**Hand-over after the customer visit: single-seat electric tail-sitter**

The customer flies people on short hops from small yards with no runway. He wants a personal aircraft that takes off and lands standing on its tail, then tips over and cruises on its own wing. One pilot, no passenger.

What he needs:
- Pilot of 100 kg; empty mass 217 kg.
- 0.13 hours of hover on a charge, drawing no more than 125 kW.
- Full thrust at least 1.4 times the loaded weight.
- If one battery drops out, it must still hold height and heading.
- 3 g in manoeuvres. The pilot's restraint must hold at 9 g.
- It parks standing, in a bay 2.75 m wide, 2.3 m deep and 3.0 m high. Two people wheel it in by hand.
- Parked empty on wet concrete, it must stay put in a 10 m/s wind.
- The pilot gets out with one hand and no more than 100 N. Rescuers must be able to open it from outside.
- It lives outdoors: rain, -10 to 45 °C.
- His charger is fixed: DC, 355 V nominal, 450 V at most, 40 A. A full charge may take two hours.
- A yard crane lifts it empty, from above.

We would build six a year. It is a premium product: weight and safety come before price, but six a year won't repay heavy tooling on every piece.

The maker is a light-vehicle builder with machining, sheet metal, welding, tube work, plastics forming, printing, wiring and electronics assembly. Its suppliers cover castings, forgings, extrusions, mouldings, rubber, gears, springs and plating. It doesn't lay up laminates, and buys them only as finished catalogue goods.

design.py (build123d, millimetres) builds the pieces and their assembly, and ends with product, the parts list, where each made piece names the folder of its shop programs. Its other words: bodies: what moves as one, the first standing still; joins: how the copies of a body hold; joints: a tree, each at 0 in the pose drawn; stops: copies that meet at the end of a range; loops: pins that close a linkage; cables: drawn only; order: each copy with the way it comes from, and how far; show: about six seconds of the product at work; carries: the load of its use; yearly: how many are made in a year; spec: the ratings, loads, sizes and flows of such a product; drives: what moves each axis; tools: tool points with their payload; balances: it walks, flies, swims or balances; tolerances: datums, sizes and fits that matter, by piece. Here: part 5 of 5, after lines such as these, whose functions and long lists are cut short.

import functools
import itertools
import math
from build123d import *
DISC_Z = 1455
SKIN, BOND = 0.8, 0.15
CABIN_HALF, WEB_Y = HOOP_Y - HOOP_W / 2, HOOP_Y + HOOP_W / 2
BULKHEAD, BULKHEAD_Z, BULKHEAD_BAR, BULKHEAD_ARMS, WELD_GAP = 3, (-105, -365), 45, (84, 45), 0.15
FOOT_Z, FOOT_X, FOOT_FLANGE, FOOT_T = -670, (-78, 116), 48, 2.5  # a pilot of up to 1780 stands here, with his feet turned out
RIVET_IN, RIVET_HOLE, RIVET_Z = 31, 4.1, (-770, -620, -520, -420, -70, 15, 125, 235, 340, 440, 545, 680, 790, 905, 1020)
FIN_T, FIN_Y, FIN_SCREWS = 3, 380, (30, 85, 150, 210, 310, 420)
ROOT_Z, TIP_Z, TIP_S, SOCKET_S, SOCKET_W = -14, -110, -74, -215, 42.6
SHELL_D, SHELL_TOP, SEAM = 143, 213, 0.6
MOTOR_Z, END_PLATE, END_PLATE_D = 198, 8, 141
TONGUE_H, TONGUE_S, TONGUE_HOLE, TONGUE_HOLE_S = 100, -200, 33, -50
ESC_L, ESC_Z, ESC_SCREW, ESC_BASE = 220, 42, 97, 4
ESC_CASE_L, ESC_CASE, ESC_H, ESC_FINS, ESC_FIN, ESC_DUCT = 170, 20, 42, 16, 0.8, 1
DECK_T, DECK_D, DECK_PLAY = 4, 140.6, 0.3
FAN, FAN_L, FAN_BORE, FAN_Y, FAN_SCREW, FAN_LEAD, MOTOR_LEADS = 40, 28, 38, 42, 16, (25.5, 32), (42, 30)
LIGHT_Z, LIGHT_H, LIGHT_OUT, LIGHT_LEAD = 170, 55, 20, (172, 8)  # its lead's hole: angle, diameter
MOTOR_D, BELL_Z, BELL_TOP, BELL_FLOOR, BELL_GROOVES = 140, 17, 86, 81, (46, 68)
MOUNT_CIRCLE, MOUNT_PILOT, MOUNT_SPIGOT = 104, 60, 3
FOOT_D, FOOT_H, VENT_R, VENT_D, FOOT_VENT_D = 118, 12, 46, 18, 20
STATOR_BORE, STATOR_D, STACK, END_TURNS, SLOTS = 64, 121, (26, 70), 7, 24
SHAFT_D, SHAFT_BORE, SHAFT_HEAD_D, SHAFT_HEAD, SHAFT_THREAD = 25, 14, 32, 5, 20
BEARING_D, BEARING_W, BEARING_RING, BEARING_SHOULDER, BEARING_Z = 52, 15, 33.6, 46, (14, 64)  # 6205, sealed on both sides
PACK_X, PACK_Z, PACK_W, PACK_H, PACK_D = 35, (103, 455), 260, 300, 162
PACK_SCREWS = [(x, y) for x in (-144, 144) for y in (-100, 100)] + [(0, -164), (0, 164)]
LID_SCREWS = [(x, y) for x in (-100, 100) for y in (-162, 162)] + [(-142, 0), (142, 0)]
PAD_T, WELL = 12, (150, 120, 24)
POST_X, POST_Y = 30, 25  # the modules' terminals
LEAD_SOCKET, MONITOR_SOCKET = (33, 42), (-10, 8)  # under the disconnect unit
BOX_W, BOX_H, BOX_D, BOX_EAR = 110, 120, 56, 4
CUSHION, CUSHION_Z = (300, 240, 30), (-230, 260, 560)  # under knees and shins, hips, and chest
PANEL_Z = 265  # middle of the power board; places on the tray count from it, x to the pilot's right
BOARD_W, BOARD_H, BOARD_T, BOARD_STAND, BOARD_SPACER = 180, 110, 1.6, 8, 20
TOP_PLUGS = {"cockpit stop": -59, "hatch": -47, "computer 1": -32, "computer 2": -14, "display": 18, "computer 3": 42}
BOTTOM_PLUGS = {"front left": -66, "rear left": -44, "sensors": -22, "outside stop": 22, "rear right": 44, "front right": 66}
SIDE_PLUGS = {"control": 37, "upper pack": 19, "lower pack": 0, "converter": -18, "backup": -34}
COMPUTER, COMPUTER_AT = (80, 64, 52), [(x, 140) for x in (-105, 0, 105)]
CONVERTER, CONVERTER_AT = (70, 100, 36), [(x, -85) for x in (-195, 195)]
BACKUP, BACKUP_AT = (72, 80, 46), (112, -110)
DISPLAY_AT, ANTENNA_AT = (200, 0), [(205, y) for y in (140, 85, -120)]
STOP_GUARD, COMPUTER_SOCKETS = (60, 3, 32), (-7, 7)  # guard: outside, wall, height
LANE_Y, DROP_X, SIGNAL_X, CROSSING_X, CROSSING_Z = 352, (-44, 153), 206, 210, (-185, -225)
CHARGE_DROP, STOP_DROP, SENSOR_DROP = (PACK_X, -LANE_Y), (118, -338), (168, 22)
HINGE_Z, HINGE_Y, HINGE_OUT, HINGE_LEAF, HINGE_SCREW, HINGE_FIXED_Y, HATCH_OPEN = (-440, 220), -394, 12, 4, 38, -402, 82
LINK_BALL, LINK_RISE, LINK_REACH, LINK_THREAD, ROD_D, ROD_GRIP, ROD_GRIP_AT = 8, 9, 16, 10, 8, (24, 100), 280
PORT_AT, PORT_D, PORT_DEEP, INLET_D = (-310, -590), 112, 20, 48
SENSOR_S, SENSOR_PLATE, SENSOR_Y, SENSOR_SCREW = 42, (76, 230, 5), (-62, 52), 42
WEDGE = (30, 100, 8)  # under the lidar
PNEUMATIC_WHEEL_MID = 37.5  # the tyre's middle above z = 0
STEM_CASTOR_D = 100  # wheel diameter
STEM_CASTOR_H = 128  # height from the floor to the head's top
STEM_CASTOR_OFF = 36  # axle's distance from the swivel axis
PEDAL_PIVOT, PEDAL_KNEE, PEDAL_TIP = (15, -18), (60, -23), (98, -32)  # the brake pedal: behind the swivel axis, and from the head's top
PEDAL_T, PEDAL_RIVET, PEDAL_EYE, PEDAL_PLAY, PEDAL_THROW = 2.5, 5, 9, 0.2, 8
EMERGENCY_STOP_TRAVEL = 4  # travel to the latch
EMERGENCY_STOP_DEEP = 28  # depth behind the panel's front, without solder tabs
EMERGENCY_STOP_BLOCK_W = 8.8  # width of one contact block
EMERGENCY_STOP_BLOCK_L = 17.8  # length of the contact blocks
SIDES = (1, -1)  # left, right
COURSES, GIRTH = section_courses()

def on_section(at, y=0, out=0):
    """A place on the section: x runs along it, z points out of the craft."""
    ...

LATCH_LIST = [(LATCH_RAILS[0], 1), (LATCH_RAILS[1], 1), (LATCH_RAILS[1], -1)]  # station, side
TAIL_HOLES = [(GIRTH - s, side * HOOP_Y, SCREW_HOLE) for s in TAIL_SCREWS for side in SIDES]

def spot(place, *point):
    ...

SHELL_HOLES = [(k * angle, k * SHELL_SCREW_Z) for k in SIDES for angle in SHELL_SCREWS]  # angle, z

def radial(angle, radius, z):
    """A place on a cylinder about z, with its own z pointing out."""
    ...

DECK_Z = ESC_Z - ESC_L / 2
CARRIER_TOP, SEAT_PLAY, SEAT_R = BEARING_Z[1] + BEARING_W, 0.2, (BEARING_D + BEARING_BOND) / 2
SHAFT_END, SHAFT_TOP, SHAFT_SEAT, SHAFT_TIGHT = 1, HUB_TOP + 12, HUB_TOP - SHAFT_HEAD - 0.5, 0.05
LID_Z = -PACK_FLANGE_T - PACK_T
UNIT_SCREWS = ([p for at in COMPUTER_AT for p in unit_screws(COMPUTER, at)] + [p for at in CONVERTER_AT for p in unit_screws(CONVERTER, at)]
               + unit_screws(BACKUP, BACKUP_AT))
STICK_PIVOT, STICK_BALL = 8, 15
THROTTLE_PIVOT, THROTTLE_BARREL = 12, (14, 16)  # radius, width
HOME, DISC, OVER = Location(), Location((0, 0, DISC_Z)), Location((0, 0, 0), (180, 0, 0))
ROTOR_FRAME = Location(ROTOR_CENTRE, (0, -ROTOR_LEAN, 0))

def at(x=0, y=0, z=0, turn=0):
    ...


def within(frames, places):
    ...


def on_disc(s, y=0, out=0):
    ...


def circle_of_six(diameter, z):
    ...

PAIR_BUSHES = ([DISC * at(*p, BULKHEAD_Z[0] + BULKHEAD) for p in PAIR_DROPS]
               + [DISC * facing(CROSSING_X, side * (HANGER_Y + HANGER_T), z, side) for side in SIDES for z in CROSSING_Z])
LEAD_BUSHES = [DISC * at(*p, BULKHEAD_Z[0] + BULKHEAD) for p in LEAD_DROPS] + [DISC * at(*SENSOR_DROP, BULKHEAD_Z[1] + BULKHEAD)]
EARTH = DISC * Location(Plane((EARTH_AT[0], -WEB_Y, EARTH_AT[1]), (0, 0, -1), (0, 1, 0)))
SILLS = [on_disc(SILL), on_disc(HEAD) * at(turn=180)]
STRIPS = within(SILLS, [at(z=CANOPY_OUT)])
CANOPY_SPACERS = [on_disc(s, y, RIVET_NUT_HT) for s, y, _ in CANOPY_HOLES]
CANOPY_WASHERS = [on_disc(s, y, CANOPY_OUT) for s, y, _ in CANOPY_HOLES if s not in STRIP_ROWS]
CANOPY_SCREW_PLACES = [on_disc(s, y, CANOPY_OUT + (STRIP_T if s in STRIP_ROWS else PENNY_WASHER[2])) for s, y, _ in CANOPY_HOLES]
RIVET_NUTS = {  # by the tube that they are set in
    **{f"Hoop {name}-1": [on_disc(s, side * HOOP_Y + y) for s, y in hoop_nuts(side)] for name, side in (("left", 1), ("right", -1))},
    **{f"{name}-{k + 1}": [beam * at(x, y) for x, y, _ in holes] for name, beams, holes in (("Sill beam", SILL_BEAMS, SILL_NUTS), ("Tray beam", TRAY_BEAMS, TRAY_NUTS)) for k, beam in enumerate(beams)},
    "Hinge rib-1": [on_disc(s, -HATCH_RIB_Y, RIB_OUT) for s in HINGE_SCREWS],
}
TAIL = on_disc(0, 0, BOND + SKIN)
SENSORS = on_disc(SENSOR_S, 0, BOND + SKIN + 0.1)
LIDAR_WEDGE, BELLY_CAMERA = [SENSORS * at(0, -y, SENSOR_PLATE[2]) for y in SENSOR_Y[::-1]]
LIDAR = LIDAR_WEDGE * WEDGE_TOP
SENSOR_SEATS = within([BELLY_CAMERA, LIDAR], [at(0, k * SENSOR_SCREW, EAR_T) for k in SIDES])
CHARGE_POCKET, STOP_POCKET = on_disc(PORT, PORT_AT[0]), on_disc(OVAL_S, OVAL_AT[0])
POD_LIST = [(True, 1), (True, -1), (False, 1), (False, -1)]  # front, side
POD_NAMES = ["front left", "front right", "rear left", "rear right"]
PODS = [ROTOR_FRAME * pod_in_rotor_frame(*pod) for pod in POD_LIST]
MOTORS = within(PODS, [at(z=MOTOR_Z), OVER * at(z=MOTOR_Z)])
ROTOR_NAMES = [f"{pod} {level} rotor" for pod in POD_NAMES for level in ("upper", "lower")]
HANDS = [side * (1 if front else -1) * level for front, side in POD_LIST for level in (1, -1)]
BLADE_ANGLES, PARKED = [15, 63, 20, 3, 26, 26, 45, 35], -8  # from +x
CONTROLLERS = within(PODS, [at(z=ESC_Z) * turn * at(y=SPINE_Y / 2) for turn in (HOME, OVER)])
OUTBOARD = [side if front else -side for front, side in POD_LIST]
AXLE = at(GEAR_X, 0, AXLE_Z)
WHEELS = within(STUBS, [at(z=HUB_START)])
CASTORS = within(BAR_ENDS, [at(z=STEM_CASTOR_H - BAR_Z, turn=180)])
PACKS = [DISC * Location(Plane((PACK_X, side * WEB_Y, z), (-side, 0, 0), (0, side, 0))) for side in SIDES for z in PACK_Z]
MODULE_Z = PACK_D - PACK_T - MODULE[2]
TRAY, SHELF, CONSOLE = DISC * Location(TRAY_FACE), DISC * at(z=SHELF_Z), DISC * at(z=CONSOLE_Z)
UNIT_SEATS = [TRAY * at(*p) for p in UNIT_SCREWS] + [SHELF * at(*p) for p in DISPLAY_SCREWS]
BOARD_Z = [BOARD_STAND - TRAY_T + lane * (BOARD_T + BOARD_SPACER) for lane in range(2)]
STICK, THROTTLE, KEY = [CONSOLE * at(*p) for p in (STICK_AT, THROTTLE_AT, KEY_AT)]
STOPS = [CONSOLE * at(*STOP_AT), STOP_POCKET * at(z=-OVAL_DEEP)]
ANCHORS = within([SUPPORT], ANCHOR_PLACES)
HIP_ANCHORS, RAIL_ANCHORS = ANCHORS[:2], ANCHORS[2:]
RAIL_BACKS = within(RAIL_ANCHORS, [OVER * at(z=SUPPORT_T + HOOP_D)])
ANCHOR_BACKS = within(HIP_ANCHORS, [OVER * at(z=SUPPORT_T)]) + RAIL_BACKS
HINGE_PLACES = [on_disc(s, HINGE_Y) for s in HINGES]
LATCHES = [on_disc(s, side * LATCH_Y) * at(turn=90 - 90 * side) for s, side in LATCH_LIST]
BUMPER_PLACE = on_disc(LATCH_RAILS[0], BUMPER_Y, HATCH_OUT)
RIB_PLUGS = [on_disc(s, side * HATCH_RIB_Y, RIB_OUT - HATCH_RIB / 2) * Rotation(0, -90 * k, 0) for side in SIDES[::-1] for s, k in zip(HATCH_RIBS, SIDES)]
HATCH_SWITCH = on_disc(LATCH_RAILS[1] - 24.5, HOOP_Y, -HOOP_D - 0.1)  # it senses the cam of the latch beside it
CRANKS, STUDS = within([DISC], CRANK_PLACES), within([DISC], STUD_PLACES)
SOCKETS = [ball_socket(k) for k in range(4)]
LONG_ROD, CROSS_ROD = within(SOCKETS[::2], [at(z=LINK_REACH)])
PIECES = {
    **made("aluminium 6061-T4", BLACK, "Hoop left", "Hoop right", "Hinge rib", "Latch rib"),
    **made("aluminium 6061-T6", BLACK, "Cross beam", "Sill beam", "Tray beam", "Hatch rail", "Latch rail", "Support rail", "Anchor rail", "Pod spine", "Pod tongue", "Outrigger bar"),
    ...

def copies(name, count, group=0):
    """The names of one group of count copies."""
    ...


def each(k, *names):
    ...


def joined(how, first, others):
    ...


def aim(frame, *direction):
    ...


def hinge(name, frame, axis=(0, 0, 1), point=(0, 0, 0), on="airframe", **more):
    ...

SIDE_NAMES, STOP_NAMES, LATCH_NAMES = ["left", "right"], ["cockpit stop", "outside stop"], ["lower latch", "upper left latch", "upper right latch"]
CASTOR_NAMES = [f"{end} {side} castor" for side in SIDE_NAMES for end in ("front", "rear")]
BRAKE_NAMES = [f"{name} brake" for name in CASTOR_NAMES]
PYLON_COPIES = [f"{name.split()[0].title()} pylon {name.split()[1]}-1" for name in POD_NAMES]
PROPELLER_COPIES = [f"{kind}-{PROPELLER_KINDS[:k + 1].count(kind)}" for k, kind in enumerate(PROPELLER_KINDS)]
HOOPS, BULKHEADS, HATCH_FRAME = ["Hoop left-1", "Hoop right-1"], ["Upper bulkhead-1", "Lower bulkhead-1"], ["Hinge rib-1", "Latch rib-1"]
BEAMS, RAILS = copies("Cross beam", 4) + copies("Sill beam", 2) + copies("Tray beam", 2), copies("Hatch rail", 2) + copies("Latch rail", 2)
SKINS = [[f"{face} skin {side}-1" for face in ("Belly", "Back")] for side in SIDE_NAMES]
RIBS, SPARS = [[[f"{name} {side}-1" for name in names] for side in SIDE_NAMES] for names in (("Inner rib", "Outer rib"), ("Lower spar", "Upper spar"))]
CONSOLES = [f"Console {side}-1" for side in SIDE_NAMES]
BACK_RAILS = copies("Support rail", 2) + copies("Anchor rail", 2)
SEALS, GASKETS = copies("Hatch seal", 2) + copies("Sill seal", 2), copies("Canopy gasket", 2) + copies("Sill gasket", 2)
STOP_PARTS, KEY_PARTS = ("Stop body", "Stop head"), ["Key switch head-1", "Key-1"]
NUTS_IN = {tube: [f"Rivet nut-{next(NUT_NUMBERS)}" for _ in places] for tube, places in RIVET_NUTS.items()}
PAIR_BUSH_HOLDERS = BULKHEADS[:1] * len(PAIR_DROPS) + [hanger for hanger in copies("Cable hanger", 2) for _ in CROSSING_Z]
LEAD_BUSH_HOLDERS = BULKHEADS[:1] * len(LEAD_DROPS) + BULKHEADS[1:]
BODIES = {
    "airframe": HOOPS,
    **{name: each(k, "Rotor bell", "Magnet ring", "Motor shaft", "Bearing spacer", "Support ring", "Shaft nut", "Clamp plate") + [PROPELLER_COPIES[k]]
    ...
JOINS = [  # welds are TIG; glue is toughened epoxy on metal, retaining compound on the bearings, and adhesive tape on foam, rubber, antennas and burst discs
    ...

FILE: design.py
    *[[*each(k, "Pod shell", "Pod light"), "glue"] for k in range(4)],
    *[[*each(k, *pair), how] for k in range(8) for *pair, how in (("Stator carrier", "Stator", "glue"), ("Rotor bell", "Magnet ring", "glue"), ("Rotor bell", "Motor shaft", "press"))],
    *[join for k in range(8) for join in joined("glue", f"Stator carrier-{k + 1}", copies("Bearing outer ring", 2, k))],
    # Clinch nuts and standoffs lock by the sheet that flows under their heads, and tube plugs by their ribs
    *[join for k in range(2) for join in joined("press", f"Wall web-{k + 1}", copies("Pack nut", 2 * len(PACK_SCREWS), k)) + joined("press", f"Outrigger bar-{k + 1}", copies("Bar plug", 2, k))],
    *[join for k in range(4) for join in joined("press", f"Battery lid-{k + 1}", copies("Box nut", 4, k)) + joined("press", f"Case flange-{k + 1}", copies("Lid nut", len(LID_SCREWS), k))],
    *[join for k, rib_copy in enumerate(HATCH_FRAME) for join in joined("press", rib_copy, copies("Rib plug", 2, k))],
    *joined("press", "Avionics tray-1", copies("Unit nut", len(UNIT_SEATS)) + copies("Board standoff", 6)),
    *[join for k in range(2) for join in joined("press", CONSOLES[k], copies("Control nut", 2, k))],
    *[join for k in range(4) for join in joined("press", PYLON_COPIES[k], copies("Root dowel", 2, k))],
    *[[*each(k, "Axle bracket", "Axle dowel"), "press"] for k in range(2)],
    ["Wall web-2", "Earth nut-1", "press"],
    # A rivet nut's neck is folded behind the tube's wall
    *[join for tube, nuts in NUTS_IN.items() for join in joined("crimp", tube, nuts)],
    *[[*each(k, *pair), "snap"] for k in range(4) for pair in (("Pod tongue", "Tongue bush"), ("Fan deck", "Deck bush"))],
    *[[*each(k, "End plate", "Motor bush"), "snap"] for k in range(8)],
    *[join for k in range(4) for join in joined("snap", f"Fan deck-{k + 1}", copies("Fan bush", 2, k))],
    *[[holder, f"{name}-{k + 1}", "snap"] for name, holders in (("Pair bush", PAIR_BUSH_HOLDERS), ("Lead bush", LEAD_BUSH_HOLDERS)) for k, holder in enumerate(holders)],
    *joined("glue", "Body support-1", copies("Cushion", len(CUSHION_Z))),
    *joined("glue", "Avionics tray-1", copies("Antenna", len(ANTENNA_AT))),
    [CONSOLES[0], "Stop guard-1", "glue"], ["Long rod-1", "Release grip-1", "glue"],
    ["Hoop left-1", "Hatch switch-1", "glue"], ["Axle tube-1", "Gear camera-1", "glue"],
    ["Key switch head-1", "Key switch contacts-1", "snap"],
]

# On disarming, the controllers turn the rear propellers by their index sensors to where the hatch passes them
RELEASE = LATCH_NAMES[1]
HATCH_FREE = {RELEASE: 90, **{ROTOR_NAMES[k]: PARKED - BLADE_ANGLES[k] for k in (6, 7)}}
JOINTS = [
    *[hinge(name, PODS[k // 2], point=(0, 0, (-1) ** k * (MOTOR_Z + BEARING_Z[1]))) for k, name in enumerate(ROTOR_NAMES)],
    *[hinge(f"{side} wheel", WHEELS[k], point=(0, 0, PNEUMATIC_WHEEL_MID)) for k, side in enumerate(SIDE_NAMES)],
    # The ground crew treads all four brakes on for parking, boarding and lift-off, and frees them only to wheel the craft about
    *[hinge(name, CASTORS[k], holds_by=each(k, "Castor head", "Castor fork")) for k, name in enumerate(CASTOR_NAMES)],
    *[hinge(f"{name} wheel", CASTORS[k], (0, 1, 0), (STEM_CASTOR_OFF, 0, STEM_CASTOR_D / 2 - STEM_CASTOR_H), name, holds_by=each(k, "Castor fork", "Castor wheel"))
      for k, name in enumerate(CASTOR_NAMES)],
    *[hinge(name, CASTORS[k], (0, 1, 0), (PEDAL_PIVOT[0], 0, PEDAL_PIVOT[1]), CASTOR_NAMES[k], range=[0, PEDAL_THROW], holds_by=each(k, "Castor fork", "Castor brake pedal"))
      for k, name in enumerate(BRAKE_NAMES)],
    hinge("hatch", HINGE_PLACES[0], (-1, 0, 0), (0, 0, HINGE_OUT), range=[0, HATCH_OPEN], after=HATCH_FREE, holds_by=each(0, "Hinge fixed leaf", "Hinge moving leaf")),
    *[hinge(name, LATCHES[k], on="hatch", range=[0, 90], holds_by=each(k, "Latch housing", "Latch handle")) for k, name in enumerate(LATCH_NAMES)],
    hinge("long rod", STUDS[0], point=(0, 0, LINK_RISE), on=RELEASE, type="ball"),
    hinge("cross rod", STUDS[2], point=(0, 0, LINK_RISE), on=RELEASE),
    *[hinge(name, STOPS[k], (0, 0, -1), type="slide", range=[0, EMERGENCY_STOP_TRAVEL], holds_by=each(k, *STOP_PARTS)) for k, name in enumerate(STOP_NAMES)],
    hinge("stick", STICK, point=(0, 0, STICK_PIVOT), type="ball", range={"tilt": [-18, 18], "lean": [-18, 18], "turn": [-20, 20]}, holds_by=["Stick base-1", "Stick grip-1"]),
    hinge("throttle", THROTTLE, (0, 1, 0), (0, 0, THROTTLE_PIVOT), range=[-25, 25], holds_by=["Throttle base-1", "Throttle lever-1"]),
    hinge("key", KEY, range=[-90, 0], holds_by=KEY_PARTS),
]
LOOPS = [{"between": ["long rod", LATCH_NAMES[0]], "type": "ball", "at": list(spot(STUDS[1], 0, 0, LINK_RISE))},
         {"between": ["cross rod", LATCH_NAMES[2]], "at": list(spot(STUDS[3], 0, 0, LINK_RISE)), "axis": aim(STUDS[3], 0, 0, 1)}]

# ---------------------------------------------------------------- order of assembly

OUT_OF_HATCH = (-800, 0, 0)


def put(names, frame=HOME, *moves):
    """One step. The moves lead from the place outward, in the frame given."""
    names = [names] if isinstance(names, str) else names
    if len(moves) == 1:
        return {"put": names, "from": aim(frame, *Vector(moves[0]).normalized()), "travel": Vector(moves[0]).length}
    return {"put": names, "path": [aim(frame, *move) for move in moves]} if moves else {"put": names}


def group(name, steps, frame, *moves):
    """What is built aside, and then put in."""
    return [{"group": name, "steps": steps}, put("@" + name, frame, *moves)]


def up(travel):
    return 0, 0, travel


def screwed(name, places, travel, first=0):
    """Screws or nuts, each along its own axis."""
    return [put(f"{name}-{first + k + 1}", place, up(travel)) for k, place in enumerate(places)]


def both_sides(name, count, travel):
    return [put(copies(name, count, k), HOME, (0, side * travel, 0)) for k, side in enumerate(SIDES)]


def motor_steps(k):
    frame, bearing = MOTORS[k], lambda n: each(2 * k + n, "Bearing outer ring", "Bearing inner ring")
    bell = [put(each(k, "Rotor bell")), put(each(k, "Magnet ring"), frame, up(-70)), put(each(k, "Motor shaft"), frame, up(115))]
    steps = [put(each(k, "Stator carrier")), put(each(k, "Stator"), frame, up(70)), put(bearing(1), frame, up(30)), put(each(k, "Bearing spacer"), frame, up(-80)),
             put(bearing(0), frame, up(-45)), put(each(k, "Support ring"), frame, up(10)), *group(f"bell {k + 1}", bell, frame, up(100)), put(each(k, "Shaft nut"), frame, up(-30))]
    return [*group(f"motor {k + 1}", steps, frame, up(20)),
            *[put(name, frame, up(-30), seat.position * 2) for name, seat in zip(copies("Motor screw, thread lock", 6, k), circle_of_six(MOUNT_CIRCLE, 0))]]


def pod_steps(k):
    """The shell goes on last, when the supply cables have been drawn in and their lugs bolted to the controllers."""
    pod, pair = PODS[k], (2 * k, 2 * k + 1)
    steps = [put(each(k, "Pod spine")), put(each(k, "Pod tongue"), pod, (-20, 0, 0)), put(each(k, "Fan deck"), pod, (110, 0, 0)), *[put(each(m, "End plate"), MOTORS[m], up(20)) for m in pair],
             put(copies("Tip sleeve", 4, k), pod, (0, 50, 0)), *[step for m in pair for step in motor_steps(m)],
             put(each(k, "Tongue bush", "Deck bush"), pod, up(18)), *[put(each(m, "Motor bush"), MOTORS[m], up(-24), (50, 0, 0)) for m in pair],
             *[put(each(m, "Motor controller"), CONTROLLERS[m], (0, 70, 0)) for m in pair], put(copies("Controller bolt", 2, k), pod, (0, 100, 0)), put(copies("Controller nut", 2, k), pod, (0, -70, 0)),
             *[put(each(m, "Fan bush"), pod, up(-18), (0, 60 * side, 0)) for m, side in zip(pair, SIDES)],
             *[step for m, side in zip(pair, SIDES) for step in (put(each(m, "Controller fan"), pod, (0, 60 * side, 0)), put(copies("Fan screw, nylon patch", 2, m), pod, up(-38), (0, 70 * side, 0)))]]
    return [*group(f"{POD_NAMES[k]} pod", steps, pod, (160, 0, 0)), put(copies("Tip bolt", 4, k), pod, (0, 70 * OUTBOARD[k], 0)), put(copies("Tip nut", 4, k), pod, (0, -20 * OUTBOARD[k], 0)),
            {"put": copies("Tip shim", 2, k), "in_place": "poured"},
            put(each(k, "Pod shell"), pod, up(520)), *screwed("Shell screw, thread lock", within([pod], [radial(angle, 0, 0) for angle, _ in SHELL_HOLES]), 15, 6 * k),
            put(each(k, "Pod light"), pod, (-20, 0, 0))]


def skeleton_steps(k, side):
    steps = [put(each(k, "Rim former")), put(RIBS[k][1], HOME, (0, -520 * side, 0)), put(RIBS[k][0], HOME, (0, -260 * side, 0))]
    return [put(SPARS[k], HOME, (0, 20 * side, 0)), *group(f"{SIDE_NAMES[k]} rim", steps, HOME, (0, 260 * side, 0))]


def skin_steps(k, side):
    rivets = copies("Root rivet", len(RIVET_Z), k) + copies("Back root rivet", len(RIVET_Z), k)
    return [put(SKINS[k][0], HOME, (350, 0, 0)), put(SKINS[k][1], HOME, (-350, 0, 0)), put(rivets, HOME, (0, -45 * side, 0), OUT_OF_HATCH)]

def pack_steps(k):
    """A pack is closed on the bench, and slides in on its spar by its handle."""
    frame, way_out = PACKS[k], lambda inward: [(0, -inward * SIDES[k // 2], 0), OUT_OF_HATCH]
    lid = [put(each(k, "Battery lid")), put(copies("Box nut", 4, k), frame, up(20)), put(each(k, "Pack handle"), frame, up(-20)),
           put(copies("Handle screw, thread lock", 2, k), frame, up(20)), put(each(k, "Battery pad"), frame, up(20))]
    pack = [put(each(k, "Battery case")), put(copies("Case end", 2, k), frame, up(-170)), put(each(k, "Case flange"), frame, up(-20)), put(copies("Lid nut", len(LID_SCREWS), k), frame, up(20)),
            put(each(k, "Burst disc"), frame, (20, 0, 0)), put(copies("Battery module", 2, k), frame, up(-170)), *group(f"lid {k + 1}", lid, frame, up(-30)),
            put(copies("Lid screw, thread lock", len(LID_SCREWS), k), frame, up(-20)), put(each(k, "Contactor box"), frame, up(-40)), put(copies("Box screw, nylon patch", 4, k), frame, up(-80))]
    return [*group(f"pack {k + 1}", pack, HOME, *way_out(195)), put(copies("Pack screw, thread lock", 6, k), HOME, *way_out(100))]


def stop_steps(k):
    return [put(each(k, *STOP_PARTS), STOPS[k], up(70)), put(each(k, "Stop nut"), STOPS[k], up(-30)), put(each(k, "Stop contacts"), STOPS[k], up(-30))]


def console_steps(k, control, more=()):
    steps = [put(CONSOLES[k]), put(copies("Control nut", 2, k), HOME, up(-20)), put(control, HOME, up(60)), put(copies("Control screw, nylon patch", 2, k), HOME, up(30), (-120, 0, 0)), *more]
    return [*group(f"{SIDE_NAMES[k]} console", steps, HOME, up(-135), OUT_OF_HATCH), put(copies("Console screw, thread lock", 2, k), HOME, (-20, 0, 0), up(110), OUT_OF_HATCH)]


def rod_steps(k, rod, more, *moves):
    """The ball joints are screwed into the rod first; then their studs are turned into the cranks."""
    steps = [put(rod[0]), *[put(name, LONG_ROD, up(-400)) for name in rod[1:]], *[put(each(m, "Ball stud", "Ball socket"), SOCKETS[m], up(-20)) for m in (2 * k, 2 * k + 1)], *more]
    return group(("long rod", "cross rod")[k] + " with its joints", steps, HOME, aim(STUDS[2 * k], *up(14)), *moves)


def behind_latch(k, *names, aside=()):
    return [put(each(k, name), HOME, *[aim(LATCHES[k], *move) for move in (*aside, up(-20))], (120, -83 * LATCH_LIST[k][1], 0), up(1700)) for name in names]


def bracket_steps(k, side):
    outward = (0, 20 * side, 0)
    return group(f"{SIDE_NAMES[k]} bracket", [put(each(k, "Axle bracket")), put(each(k, "Axle dowel"), HOME, outward)], HOME, outward)


def outrigger_steps(k, side):
    steps = [put(each(k, "Outrigger bar"))]
    for m, end in zip((2 * k, 2 * k + 1), SIDES):
        steps += [put(each(m, "Bar plug"), HOME, (30 * end, 0, 0)), put(each(m, "Castor spacer"), HOME, up(-50)),
                  put(each(m, "Castor head", "Castor fork", "Castor wheel", "Castor brake pedal"), HOME, up(-90)), put(each(m, "Castor nut"), HOME, up(30))]
    return group(f"{SIDE_NAMES[k]} outrigger", steps, HOME, up(200))


FRAME_STEPS = [put(HOOPS[1]), put(BEAMS, HOME, (0, 30, 0)), put(HOOPS[0], HOME, (0, 30, 0)), put(copies("Eye boss", 2), HOME, up(40)), put(copies("Support post", 4), HOME, (-400, 0, 0)),
               put(BULKHEADS + ["Foot plate-1"], HOME, (0, 850, 0)), put(copies("Cable hanger", 2), HOME, (-500, 0, 0)),
               *[step for k, side in enumerate(SIDES) for step in group(f"{SIDE_NAMES[k]} wall", [put(each(k, "Wall web")), put(each(k, "Root plate"), HOME, (0, -20 * side, 0))], HOME, (0, 40 * side, 0))],
               *[step for k, side in enumerate(SIDES) for step in skeleton_steps(k, side)],
               *both_sides("Pack nut", 2 * len(PACK_SCREWS), 20), put("Earth nut-1", EARTH, up(-20)),
               *screwed("Rivet nut", [place for tube, places in RIVET_NUTS.items() if tube != HATCH_FRAME[0] for place in places], 20),
               *screwed("Pair bush", PAIR_BUSHES, 20), *screwed("Lead bush", LEAD_BUSHES, 20),
               *[put(name, HOME, (0, 45, 0), OUT_OF_HATCH) for name in ("Earth lug-1", "Earth screw, thread lock-1")]]
AXLE_STEPS = [put("Axle tube-1"), *[step for k, side in enumerate(SIDES) for step in bracket_steps(k, side)],
              *both_sides("Stub axle", 1, 110), put(copies("Axle bolt", 2), HOME, (50, 0, 0)), put(copies("Axle nut", 2), HOME, (-20, 0, 0)),
              *[step for k, side in enumerate(SIDES) for step in outrigger_steps(k, side)], *both_sides("Bar sleeve", 2, -45), *both_sides("Bar bolt", 2, 75), *both_sides("Bar nut", 2, -20), put("Gear camera-1", HOME, up(20))]
BELLY_STEPS = [put("Belly panel-1"), put("Charge pocket-1", CHARGE_POCKET, up(-60)), put("Charge inlet-1", CHARGE_POCKET, up(80)), put("Charge inlet nut-1", CHARGE_POCKET, up(-60)),
               put("Stop pocket-1", STOP_POCKET, up(-60)), *stop_steps(1), put("Sensor plate-1", SENSORS, up(20)), put(["Lidar wedge-1", "Belly camera-1"], SENSORS, up(20)),
               put(copies("Sensor bush", 2), SENSORS, up(-20)), put("Lidar-1", LIDAR, up(20)), *screwed("Sensor screw, nylon patch", SENSOR_SEATS, 70)]
ON_TRAY = len(UNIT_SCREWS)
TRAY_STEPS = [put("Avionics tray-1"), put(copies("Unit nut", ON_TRAY), TRAY, up(-20)), put(copies("Unit nut", len(UNIT_SEATS))[ON_TRAY:], SHELF, up(-20)), put(copies("Board standoff", 6), TRAY, up(-20)),
              put(copies("Flight computer", 3) + copies("Converter", 2) + ["Backup battery-1", "Power board-1"], TRAY, up(140)), put(copies("Unit screw, nylon patch", ON_TRAY) + copies("Board spacer, thread lock", 6), TRAY, up(140)),
              put("Power board-2", TRAY, up(140)), put(copies("Board screw, thread lock", 6), TRAY, up(140)),
              put(["Display-1", *copies("Antenna", len(ANTENNA_AT))], SHELF, up(20)), put(copies("Unit screw, nylon patch", len(UNIT_SEATS))[ON_TRAY:], SHELF, up(30), (-120, 0, 0))]
SWITCH_STEPS = [put("Stop guard-1", HOME, up(40)), *stop_steps(0), put(KEY_PARTS, KEY, up(40)), put("Key switch nut-1", KEY, up(-30)), put("Key switch contacts-1", KEY, up(-30))]
SUPPORT_STEPS = [put("Body support-1"), put(BACK_RAILS, HOME, (50, 0, 0)), put(copies("Cushion", len(CUSHION_Z)), HOME, (-40, 0, 0)),
                 put(["Harness-1", *copies("Anchor plate", len(ANCHORS))], HOME, (-80, 0, 0)),
                 *screwed("Anchor bolt", HIP_ANCHORS, 25), *screwed("Anchor sleeve", RAIL_BACKS, 25), *screwed("Anchor rail bolt", RAIL_ANCHORS, 45),
                 *screwed("Anchor washer", ANCHOR_BACKS, 20), *screwed("Anchor nut", ANCHOR_BACKS, 20)]
HATCH_STEPS = [put(HATCH_FRAME[0]), put(RAILS, HOME, (0, 30, 0)), put(HATCH_FRAME[1], HOME, (0, 30, 0)), *screwed("Rib plug", RIB_PLUGS, 20),
               put(NUTS_IN[HATCH_FRAME[0]], HINGE_PLACES[0], up(20)), put("Hatch skin-1", HOME, (-150, 0, 0)), put("Hatch bumper-1", BUMPER_PLACE, up(20)),
               *[put(names, latch, up(travel)) for k, latch in enumerate(LATCHES) for names, travel in ((each(k, "Latch housing"), 50), (each(k, "Latch nut"), -40))]]
LATCH_STEPS = [*[step for k in (1, 2) for step in (put(each(k, "Latch handle"), LATCHES[k], up(60)), *behind_latch(k, "Latch cam", "Latch crank", "Cam washer", "Cam screw, thread lock"))],
               *rod_steps(0, ["Long rod-1", "Release grip-1"], [put("Latch crank-1", LATCHES[0], up(20))], (100, -50, 0), up(1700)),
               *behind_latch(0, "Latch cam", aside=[(-22, 0, 0)]), put("Latch handle-1", LATCHES[0], up(60)), *behind_latch(0, "Cam washer", "Cam screw, thread lock"),
               *rod_steps(1, ["Cross rod-1"], [], up(150), (60, 0, 70), up(600))]
ORDER = [
    *FRAME_STEPS,
    *[step for k, side in enumerate(SIDES) for step in skin_steps(k, side)],
    *[step for k, (front, side) in enumerate(POD_LIST) for step in (put(PYLON_COPIES[k], HOME, (300 if front else -300, 0, 0)),
      *[put(copies(name, count, k), HOME, (0, -90 * side, 0), OUT_OF_HATCH) for name, count in (("Root dowel", 2), ("Root washer", 4), ("Root screw, thread lock", 4))])],
    *group("belly", BELLY_STEPS, HOME, (400, 0, 0)), put(["Fin left-1", "Fin right-1"], TAIL, up(20)), put(copies("Fin screw, thread lock", 2 * len(FIN_SCREWS)), TAIL, up(20)),
    put(copies("Gear leg", 2), HOME, up(-450)), *[put(copies(name, 4, k), HOME, (0, -90 * side, 0), OUT_OF_HATCH) for k, side in enumerate(SIDES) for name in ("Leg sleeve", "Leg screw, thread lock")],
    *[put(names, on_disc(GIRTH - 1), up(20)) for names in ("Tail panel-1", copies("Tail screw, thread lock", len(TAIL_HOLES)))],
    *group("gear", AXLE_STEPS, HOME, up(-120)), *both_sides("Bracket bolt", 3, 45), *both_sides("Bracket nut", 3, -20),
    *[put(names, WHEELS[k], up(travel)) for k in range(2) for names, travel in ((each(k, "Wheel bearings", "Wheel rim", "Tyre"), 120), (each(k, "Wheel nut"), 40))],
    *group("tray", TRAY_STEPS, HOME, (-140, 0, 0), up(-60), OUT_OF_HATCH), put(copies("Tray screw, thread lock", 6), TRAY, up(140)),
    *[step for k in range(4) for step in pack_steps(k)],
    *console_steps(0, ["Throttle base-1", "Throttle lever-1"], SWITCH_STEPS), *console_steps(1, ["Stick base-1", "Stick grip-1"]),
    *group("support", SUPPORT_STEPS, HOME, OUT_OF_HATCH), put(copies("Support screw, thread lock", 4), TRAY, up(40)),
    put("Hatch switch-1", HATCH_SWITCH, up(-10), (0, 100, 0), up(100)), put(SEALS[:2], HOME, (-140, 0, 0), up(2000)), put(SEALS[2:], HOME, (-140, 0, 0)),
    *group("hatch", HATCH_STEPS, HOME, (-140, 0, 0), up(2000)), put(copies("Hinge fixed leaf", 2) + copies("Hinge moving leaf", 2), HINGE_PLACES[0], up(20)),
    put(copies("Hinge frame screw, thread lock", 4) + copies("Hinge hatch screw, thread lock", 4), HINGE_PLACES[0], up(20)),
    *LATCH_STEPS,
    put(GASKETS[:2], HOME, up(560)), *screwed("Sill gasket", SILLS, 20), put("Canopy-1", HOME, up(560)), *screwed("Canopy spacer", CANOPY_SPACERS, 20),
    *screwed("Canopy strip", STRIPS, 20), *screwed("Canopy washer", CANOPY_WASHERS, 20), *screwed("Canopy screw, nylon patch", CANOPY_SCREW_PLACES, 25),
    put(copies("Lifting eye", 2), HOME, up(30)),
    *[step for k in range(4) for step in pod_steps(k)],
    *[put(names, MOTORS[k], up(50)) for k in range(8) for names in (PROPELLER_COPIES[k], each(k, "Clamp plate"), copies("Propeller screw, thread lock", 6, k))],
]

# ---------------------------------------------------------------- cables

POWER_D, PHASE_D, CHARGE_D, LINK_D, SIGNAL_D, THIN_D, FAN_D = 13, 5.5, 9, 7, 4.5, 3, 2
PAIR, TWIN, SIGNAL_DROP, SIGNAL_LANE_X = 8, 2.35, 17, (182, 200)
UNDER_BULKHEAD = BULKHEAD_Z[0] - 24
FRONT_WAY = [(100, LANE_Y, ROOT_Z), (100, 470, ROOT_Z), (200, 537, -34), (300, 598, -92)]
REAR_WAY = [(-60, LANE_Y, ROOT_Z), (-60, 455, ROOT_Z), (-185, 462, -34), (-310, 415, -92)]
OUTLET_X, OUTLET_Y, WALL_LANE_Y = 22, WEB_Y + LID_Z - 33, 392
BOX_FRONT = PACK_X + BOX_W / 2
LANES, WIRE_W = (0, 1), [z + BOARD_T + 4 for z in BOARD_Z]
TOP, FOOT = BOARD_H / 2, -BOARD_H / 2
MOTOR_CORES = [(PHASE_D, 3.2, angle) for angle in (60, 180, 300)] + [(THIN_D, 5, 0)]  # three phases and the sensor lead: diameter, radius and angle in the bundle


def cable(d, *points):
    """A cable along straights, with corners rounded to 3.5 diameters."""
    points = [Vector(p) for p in points]
    ways = [(b - a).normalized() for a, b in zip(points, points[1:])]
    through = [(points[0], ways[0])]
    for corner, before, after in zip(points[1:], ways, ways[1:]):
        reach = 3.5 * d * math.tan(math.radians(before.get_angle(after)) / 2)
        through += [(corner - before * reach, before), (corner + after * reach, after)] if reach > 1 else [(corner, after)]
    return {"d": d, "finish": "orange rubber" if d > SIGNAL_D else "black rubber", "through": [["airframe", list(p), list(w)] for p, w in through + [(points[-1], ways[-1])]]}


def along(frame, *points):
    return [spot(frame, *p) for p in points]


def cabin(side, *points):
    return along(DISC, *[(x, side * y, z) for x, y, z in points])


def on_tray(lane, *points):
    return along(TRAY, *[(u, v, WIRE_W[lane]) for u, v in points])


def alongside(points, aside):
    """A way beside another; the offset turns with it at each corner."""
    ways = [(b - a).normalized() for a, b in zip(points, points[1:])]
    moved = [points[0] + aside]
    for corner, before, after in zip(points[1:], ways, ways[1:] + ways[-1:]):
        mitre = before + after
        reach = aside - before * (aside.dot(mitre) / before.dot(mitre))
        moved.append(corner + reach)
        aside = reach - after * reach.dot(after)
    return moved


def from_foot(lane, u, *points):
    """From a plug on a board's lower edge into a way that both lanes share."""
    return on_tray(lane, (u, FOOT), (u, -255)) + alongside(list(points), Vector(TWIN * SIDES[lane], 0, 0))


def down_the_bar(u):
    return cabin(1, (SIGNAL_X, -u, -50), (SIGNAL_X, -u, UNDER_BULKHEAD), (SIGNAL_LANE_X[0], -u, -160), (SIGNAL_LANE_X[0], -u, -245))


def through_pylon(k, aside, drop):
    """From the cabin to the pod's tongue, set aside toward the pod's own left."""
    front, side = POD_LIST[k]
    points = along(ROTOR_FRAME, *[(x, side * y, z - drop) for x, y, z in (FRONT_WAY if front else REAR_WAY)]) + along(PODS[k], (TONGUE_S - 5, 0, TIP_Z + 6 - drop), (0, 0, TIP_Z + 6 - drop))
    ways = [(b - a).normalized() for a, b in zip(points, points[1:])]
    lefts = [Vector(0, 0, 1).cross(a + b).normalized() for a, b in zip(ways[:1] + ways, ways)]
    return [p + left * aside for p, left in zip(points, lefts)]


def supply_cables(side, level):
    """A pack feeds one motor of the rear pod on its own side, and the motor of the other level in the front pod across.
    These two turn against each other, so that the six rotors left after the loss of a pack are still three of each hand."""
    z, t, cables = PACK_Z[level] - BOX_H / 2 - 12, (-PAIR, PAIR)[level], []
    for front in (False, True):
        k, aside = POD_LIST.index((front, -side if front else side)), -t if front else t  # the controller on a pod's left drives its upper motor
        way, x = through_pylon(k, aside, 0), PACK_X + (OUTLET_X if front else -OUTLET_X)
        mouth = way[0] - Vector(0, 0, DISC_Z)
        if front:
            lane_z, down = CROSSING_Z[1 - level] + side * PAIR, DROP_X[1] + t
            run = cabin(side, (x, OUTLET_Y, z), (x, OUTLET_Y, z - 30), (down, LANE_Y, z - 102), (down, LANE_Y, -147), (CROSSING_X, 262, lane_z), (CROSSING_X, -215, lane_z),
                        (mouth.X, -320 - side * aside, mouth.Z))
        else:
            run = cabin(side, (x, OUTLET_Y, z), (x, OUTLET_Y, z - 30), (mouth.X, OUTLET_Y, z - 66), (mouth.X, LANE_Y, z - 115)) + way[:1]
        pod = along(PODS[k], (TONGUE_HOLE_S, aside, TIP_Z + 6), (TONGUE_HOLE_S, aside, -48), *[(-43, math.copysign(31, aside), ESC_Z - below) for below in (34, 20)])
        cables.append(cable(POWER_D, *run, *way[1:], *pod))
    return cables


def pod_cables(k):
    (front, side), pod, u = POD_LIST[k], PODS[k], BOTTOM_PLUGS[POD_NAMES[k]]
    way, z, (x, y) = through_pylon(k, 0, SIGNAL_DROP), -290 if front else -305, MOTOR_LEADS
    mouth = way[0].X
    run = (down_the_bar(u) + cabin(1, (SIGNAL_LANE_X[1], -u, z + 22), (SIGNAL_LANE_X[1], 25 * side - u, z))
           + cabin(side, (SIGNAL_LANE_X[1], 205, z), *([(mouth, 300, z)] if front else [(120, 335, z), (mouth, 335, z)]), (mouth, 385, way[0].Z - DISC_Z))
           + way[1:] + along(pod, (-40, 0, TIP_Z + 6 - SIGNAL_DROP), (-40, 0, ESC_Z - 10), (-40, 21, ESC_Z - 10)))
    motors = [along(pod, (x, y * m, ESC_Z + 55 * m), (x, y * m, turn), (VENT_R, 0, 165 * m), (VENT_R, 0, m * (MOTOR_Z + STACK[0] - END_TURNS))) for m, turn in ((1, 110), (-1, -92))]
    fan_z = DECK_Z - DECK_T - FAN_L / 2
    return [*[cable(SIGNAL_D, *from_foot(lane, u, *run)) for lane in LANES],
            *[cable(SIGNAL_D, *along(pod, *[(-46, 21 * m, ESC_Z + 8 + 6 * lane) for m in SIDES])) for lane in LANES],
            cable(THIN_D, *along(pod, (-42, -30, ESC_Z + 20), (-42, -30, 100), (-48, 7, 140)), *[spot(pod * radial(LIGHT_LEAD[0], r, LIGHT_Z), 0, 0, 0) for r in (48, SHELL_D / 2)]),
            *[cable(d, *alongside(points, Vector(aim(pod * at(turn=angle), radius, 0, 0)))) for points in motors for d, radius, angle in MOTOR_CORES],
            *[cable(FAN_D, *along(pod, (FAN / 2 - 2, m * FAN_LEAD[1], fan_z), (FAN_LEAD[0], m * FAN_LEAD[1], fan_z), (FAN_LEAD[0], m * FAN_LEAD[1], ESC_Z - ESC_CASE_L / 2))) for m in SIDES]]


def pack_cables(pack):
    """The leads lie slack in the well, so that they reach the disconnect unit while it is held off the lid."""
    z, socket, (x, y), (u, v) = MODULE_Z + 16, LID_Z - BOX_EAR, LEAD_SOCKET, MONITOR_SOCKET
    return [cable(LINK_D, *along(pack, (POST_X, POST_Y - 8, z), (POST_X, 8 - POST_Y, z))),
            *[cable(LINK_D, *along(pack, (6 - POST_X, k * (POST_Y + 5), z), (-6, k * y, z), (x, k * y, z), (x, k * y, socket))) for k in SIDES],
            *[cable(THIN_D, *along(pack, (-WELL[0] / 2, k * v, z), (u, k * v, z), (u, k * v, socket))) for k in SIDES]]


def side_cables(side):
    """The left converter feeds the lower board, and the right one the upper."""
    edge, (x, v), own = -side * BOARD_W / 2, CONVERTER_AT[side < 0], int(side < 0)
    from_edge = lambda lane, plug, reach: on_tray(lane, (edge, SIDE_PLUGS[plug]), (-side * reach, SIDE_PLUGS[plug]))
    to_box = lambda x, y, z: cabin(side, (x, y, z), (BOX_FRONT, y, z))
    control = THROTTLE if side > 0 else STICK
    return [*[cable(SIGNAL_D, *from_edge(lane, "lower pack", 300), *to_box(195 - 15 * lane, WALL_LANE_Y, PACK_Z[0] + 30 + 12 * lane)) for lane in LANES],
            *[cable(SIGNAL_D, *from_edge(lane, "upper pack", 300), *cabin(side, (190 - 20 * lane, WALL_LANE_Y, 330)), *to_box(190 - 20 * lane, WALL_LANE_Y, PACK_Z[1] + 30 - 12 * lane)) for lane in LANES],
            *[cable(SIGNAL_D, *from_edge(lane, "control", 200), *along(control, *[(8 * SIDES[lane], 0, z) for z in (-95, -36)])) for lane in LANES],
            cable(SIGNAL_D, *from_edge(own, "converter", abs(x)), *on_tray(own, (x, v + CONVERTER[1] / 2))),
            cable(LINK_D, *on_tray(0, (x - side * CONVERTER[0] / 2, v), (-side * 290, v)), *to_box(160, OUTLET_Y, PACK_Z[0])),
            cable(LINK_D, *cabin(side, (PACK_X - 45, 394, PACK_Z[0] + BOX_H / 2), (PACK_X - 45, 394, PACK_Z[1] - BOX_H / 2)))]


def lane_cables(lane):
    """What each board sends to the computers, the display, the backup battery and the stops."""
    from_top = lambda plug, v, *points: on_tray(lane, (TOP_PLUGS[plug], TOP), (TOP_PLUGS[plug], v), *points)
    socket_v, hand = COMPUTER_AT[0][1] - COMPUTER[1] / 2, SIDES[lane]
    block, loop = EMERGENCY_STOP_BLOCK_W / 2, 34 + 6 * lane
    return [cable(SIGNAL_D, *from_top("computer 1", 70, (-48, 95), (-48, 125), (COMPUTER_AT[0][0] + COMPUTER[0] / 2, 125))),
            cable(SIGNAL_D, *from_top("computer 2", socket_v)),
            cable(SIGNAL_D, *from_top("computer 3", 65, (80, 95), (80, socket_v))),
            cable(SIGNAL_D, *from_top("display", 70, (52, 100), (52, 205)), *along(SHELF * at(*DISPLAY_AT), *[(TWIN * hand, 0, z) for z in (-35, 0)])),
            cable(SIGNAL_D, *on_tray(lane, (BOARD_W / 2, SIDE_PLUGS["backup"]), (BACKUP_AT[0] + 12, SIDE_PLUGS["backup"]), (BACKUP_AT[0] + 12, BACKUP_AT[1] + BACKUP[1] / 2))),
            cable(SIGNAL_D, *from_top("cockpit stop", 72, (-270 + 20 * lane, 72)), *along(KEY, (10 * hand, -50 - 6 * lane, -48), (10 * hand, -34, -37), (10 * hand, -20, -37))),
            cable(THIN_D, *along(KEY, (10 * hand, 20, -37), (10 * hand, loop, -37)), *along(STOPS[0], (-block * hand, loop, -24), (-block * hand, EMERGENCY_STOP_BLOCK_L / 2, -24))),
            cable(SIGNAL_D, *from_foot(lane, BOTTOM_PLUGS["outside stop"], *cabin(-1, (228, 22, -12), (226, 22, -32), (226, 100, -40), (210, 270, -60)),
                                       *cabin(1, (*STOP_DROP, -60), (*STOP_DROP, -170)), *along(STOPS[1], up(-62), up(-EMERGENCY_STOP_DEEP))))]


def to_sensor(y, rise=0):
    return along(DISC * on_section(SENSOR_S, y), up(-24), up(BOND + SKIN + SENSOR_PLATE[2] + rise))


CABLES = [
    *[lead for side in SIDES for level in range(2) for lead in supply_cables(side, level)],
    *[lead for k in range(4) for lead in pod_cables(k) + pack_cables(PACKS[k])],
    *[lead for side in SIDES for lead in side_cables(side)],
    *[lead for lane in LANES for lead in lane_cables(lane)],
    *[cable(THIN_D, *along(TRAY * at(u + x, v + COMPUTER[1] / 2, 36), (0, 10, 0), (0, 30, 0)), *along(SHELF * at(*antenna), *[(0, -math.copysign(2, x), z) for z in (-35, 0)]))
      for (u, v), antenna in zip(COMPUTER_AT, ANTENNA_AT) for x in COMPUTER_SOCKETS],
    cable(SIGNAL_D, *on_tray(0, (TOP_PLUGS["hatch"], TOP), (TOP_PLUGS["hatch"], 82)), *cabin(1, (236, 404, PANEL_Z + 82), (232, 404, 665), (-130, 404, 690)), *along(HATCH_SWITCH, (-60, 0, -6), (-15, 0, -6))),
    cable(SIGNAL_D, *on_tray(0, (BOTTOM_PLUGS["sensors"], FOOT), (BOTTOM_PLUGS["sensors"], -255)), *down_the_bar(BOTTOM_PLUGS["sensors"]),
          *cabin(1, (SIGNAL_LANE_X[0], SENSOR_DROP[1], -290), (*SENSOR_DROP, -330), (*SENSOR_DROP, -410), (150, SENSOR_DROP[1], -600), (118, SENSOR_Y[1] + TWIN, -755)), *to_sensor(SENSOR_Y[1] + TWIN, WEDGE[2])),
    cable(SIGNAL_D, *to_sensor(SENSOR_Y[1] - TWIN, WEDGE[2])[::-1], *to_sensor(SENSOR_Y[0])),
    cable(THIN_D, *along(BELLY_CAMERA, (-35, 0, 5), (-46, 0, 5)),
          *along(AXLE, (-20, -85, 202), (-20, -365, 202), (-20, -409, 190), (-20, -409, 125), (-20, -394, 105), (-20, -394, 60), (-20, -354, 58), (0, -350, 18), (0, -15, 18))),
    cable(CHARGE_D, *along(CHARGE_POCKET, up(-PORT_DEEP - 36), up(-PORT_DEEP - 90)), *cabin(1, (*CHARGE_DROP, -420), (*CHARGE_DROP, -70)), *cabin(-1, (PACK_X, 394, 0), (PACK_X, 394, PACK_Z[0] - BOX_H / 2))),
    {**cable(SIGNAL_D, *along(CHARGE_POCKET, (0, 15, -PORT_DEEP - 36), (0, 15, -PORT_DEEP - 60)), *along(EARTH, (110, 0, 25), (55, 0, 2.75), (18, 0, 2.75))), "finish": "green rubber"},
    cable(CHARGE_D, *[p for side in SIDES for p in cabin(side, (BOX_FRONT, 394, PACK_Z[0] - 30), (130, 394, PACK_Z[0] - 30), (195, 365, 10), (202, 280, 10))[::side]]),
]

THRUST = (750, 590)  # newtons of an upper and a lower rotor at full speed: 1.6 times the gross weight in all
LOBE_LIFT, ANCHOR_PULL = 2700, 2200  # newtons on a lobe at 3 g, and on a belt's anchor at 9 g

product = {
    "name": "ZEVA single-seat tail-sitting eVTOL",
    "yearly": 6,
    "pieces": PIECES,
    "bodies": BODIES,
    "joins": JOINS,
    "joints": JOINTS,
    "loops": LOOPS,
    "stops": [{"joint": "hatch", "at": HATCH_OPEN, "between": ["Hatch bumper-1", "Pod shell-4"]}],
    "drives": [{"joint": name, "by": each(k, "Stator", "Magnet ring"), "rated": 26, "peak": 42, "speed": 6900 * 6, "brake": False} for k, name in enumerate(ROTOR_NAMES)],
    "tools": [{"on": "Foot plate-1", "at": [sum(FOOT_X) / 2, 0, DISC_Z + FOOT_Z], "payload_kg": 100}],
    "balances": True,
    # Rails
    # 355 V, four times, not earthed: two modules in series, 5.15 kWh, 90 A in hover and 170 A at peak, through the pack's disconnect unit and two cables
    #   of 2 x 10 mm2 in ETFE to the controllers of diagonal pods. Each controller feeds its stator by three cores of 10 mm2, reads its Hall sensors,
    #   index and thermistor by a lead of their own, and supplies its own fan (24 V, 1.3 A) from the pack.
    #   The cells gain 39 K in a full flight and have no cooling: the computers arm only with cells under 25 C, and call for landing at 60 C.
    # Charging: the inlet feeds the four disconnect units, 40 A in all; its earth wire has a lug of its own on the frame.
    # 28 V, 3.5 A, in two lanes that each can fly the craft: a power board, fed by the converter on one lower pack and by the backup battery.
    #   Each lane has its own cable, fuse and CAN to each computer, pod, pack, the stick, the throttle and the display; the units join the two supplies by diodes.
    #   The bus runs out and back in each cable, so that it is one line with 120 ohms at both ends. Lidar and cameras have a bus of their own to computer 2.
    # Stop loops, 28 V, 0.6 A, one in each lane: key switch, cockpit stop and outside stop in series, then a fuse for each pack's contactor coils.
    #   Either loop holds a contactor; the key and each stop open both, and cut all drives. The computers test both loops before they arm.
    #   With the key off, its third contact shuts the backup battery down. The ground crew stops the rotors by radio, and uses the outside stop once they stand.
    # The hatch switch is an input of computers 1 and 3: it blocks arming, and cuts nothing in flight. The rotors have no brakes.
    # Supply cables and phases end in ring lugs, which pass the bushes; every other lead ends in a latched, keyed plug. These are not drawn
    "cables": CABLES,
    "order": ORDER,
    "show": [{"move": {**HATCH_FREE, **dict.fromkeys(BRAKE_NAMES, PEDAL_THROW)}, "seconds": 0.5}, {"move": {"hatch": HATCH_OPEN}, "seconds": 1}, {"move": {"hatch": 0}, "seconds": 1},
             {"move": {RELEASE: 0, "key": -90}, "seconds": 0.5},
             {"move": {"throttle": 20, "stick.tilt": 10, **{name: 1800 * hand for name, hand in zip(ROTOR_NAMES, HANDS)}}, "seconds": 3.5, "steady": True}],
    "carries": [{"on": ["Foot plate-1"], "newtons": 1000}],
    "spec": {"grams": 217000, "volts": 355, "watts": 125000, "run_hours": 0.13, "use": "vehicle, outdoor", "celsius": [-10, 45],
             "loads": [{"on": name, "newtons": newtons, "way": aim(ROTOR_FRAME, 0, 0, 1)} for name, newtons in (("Pod spine-1", sum(THRUST)), ("Pod spine-4", sum(THRUST)), ("Rotor bell-1", THRUST[0]))]
             + [{"on": "Body support-1", "newtons": 1000, "way": [1, 0, 0]},  # the pilot lies on it in cruise
                {"on": RIBS[0][0], "newtons": LOBE_LIFT, "way": [-1, 0, 0]}, {"on": "Anchor plate-1", "newtons": ANCHOR_PULL, "way": [-1, 0, 0]}]},
    "tolerances": {"Rotor bell": {"features": [{"at": [0, 0, BELL_FLOOR + 8], "d": SHAFT_D, "size": "H6"}]},
                   "Motor shaft": {"features": [{"at": [(SHAFT_D + SHAFT_TIGHT) / 2, 0, BELL_FLOOR + 8], "size": "h6"}, {"at": [SHAFT_D / 2, 0, BEARING_Z[1] + 5], "size": "h6"}]},
                   "Stator carrier": {"features": [{"at": [0, 0, z + BEARING_W / 2], "d": 2 * SEAT_R, "size": "H7"} for z in BEARING_Z]}},
}
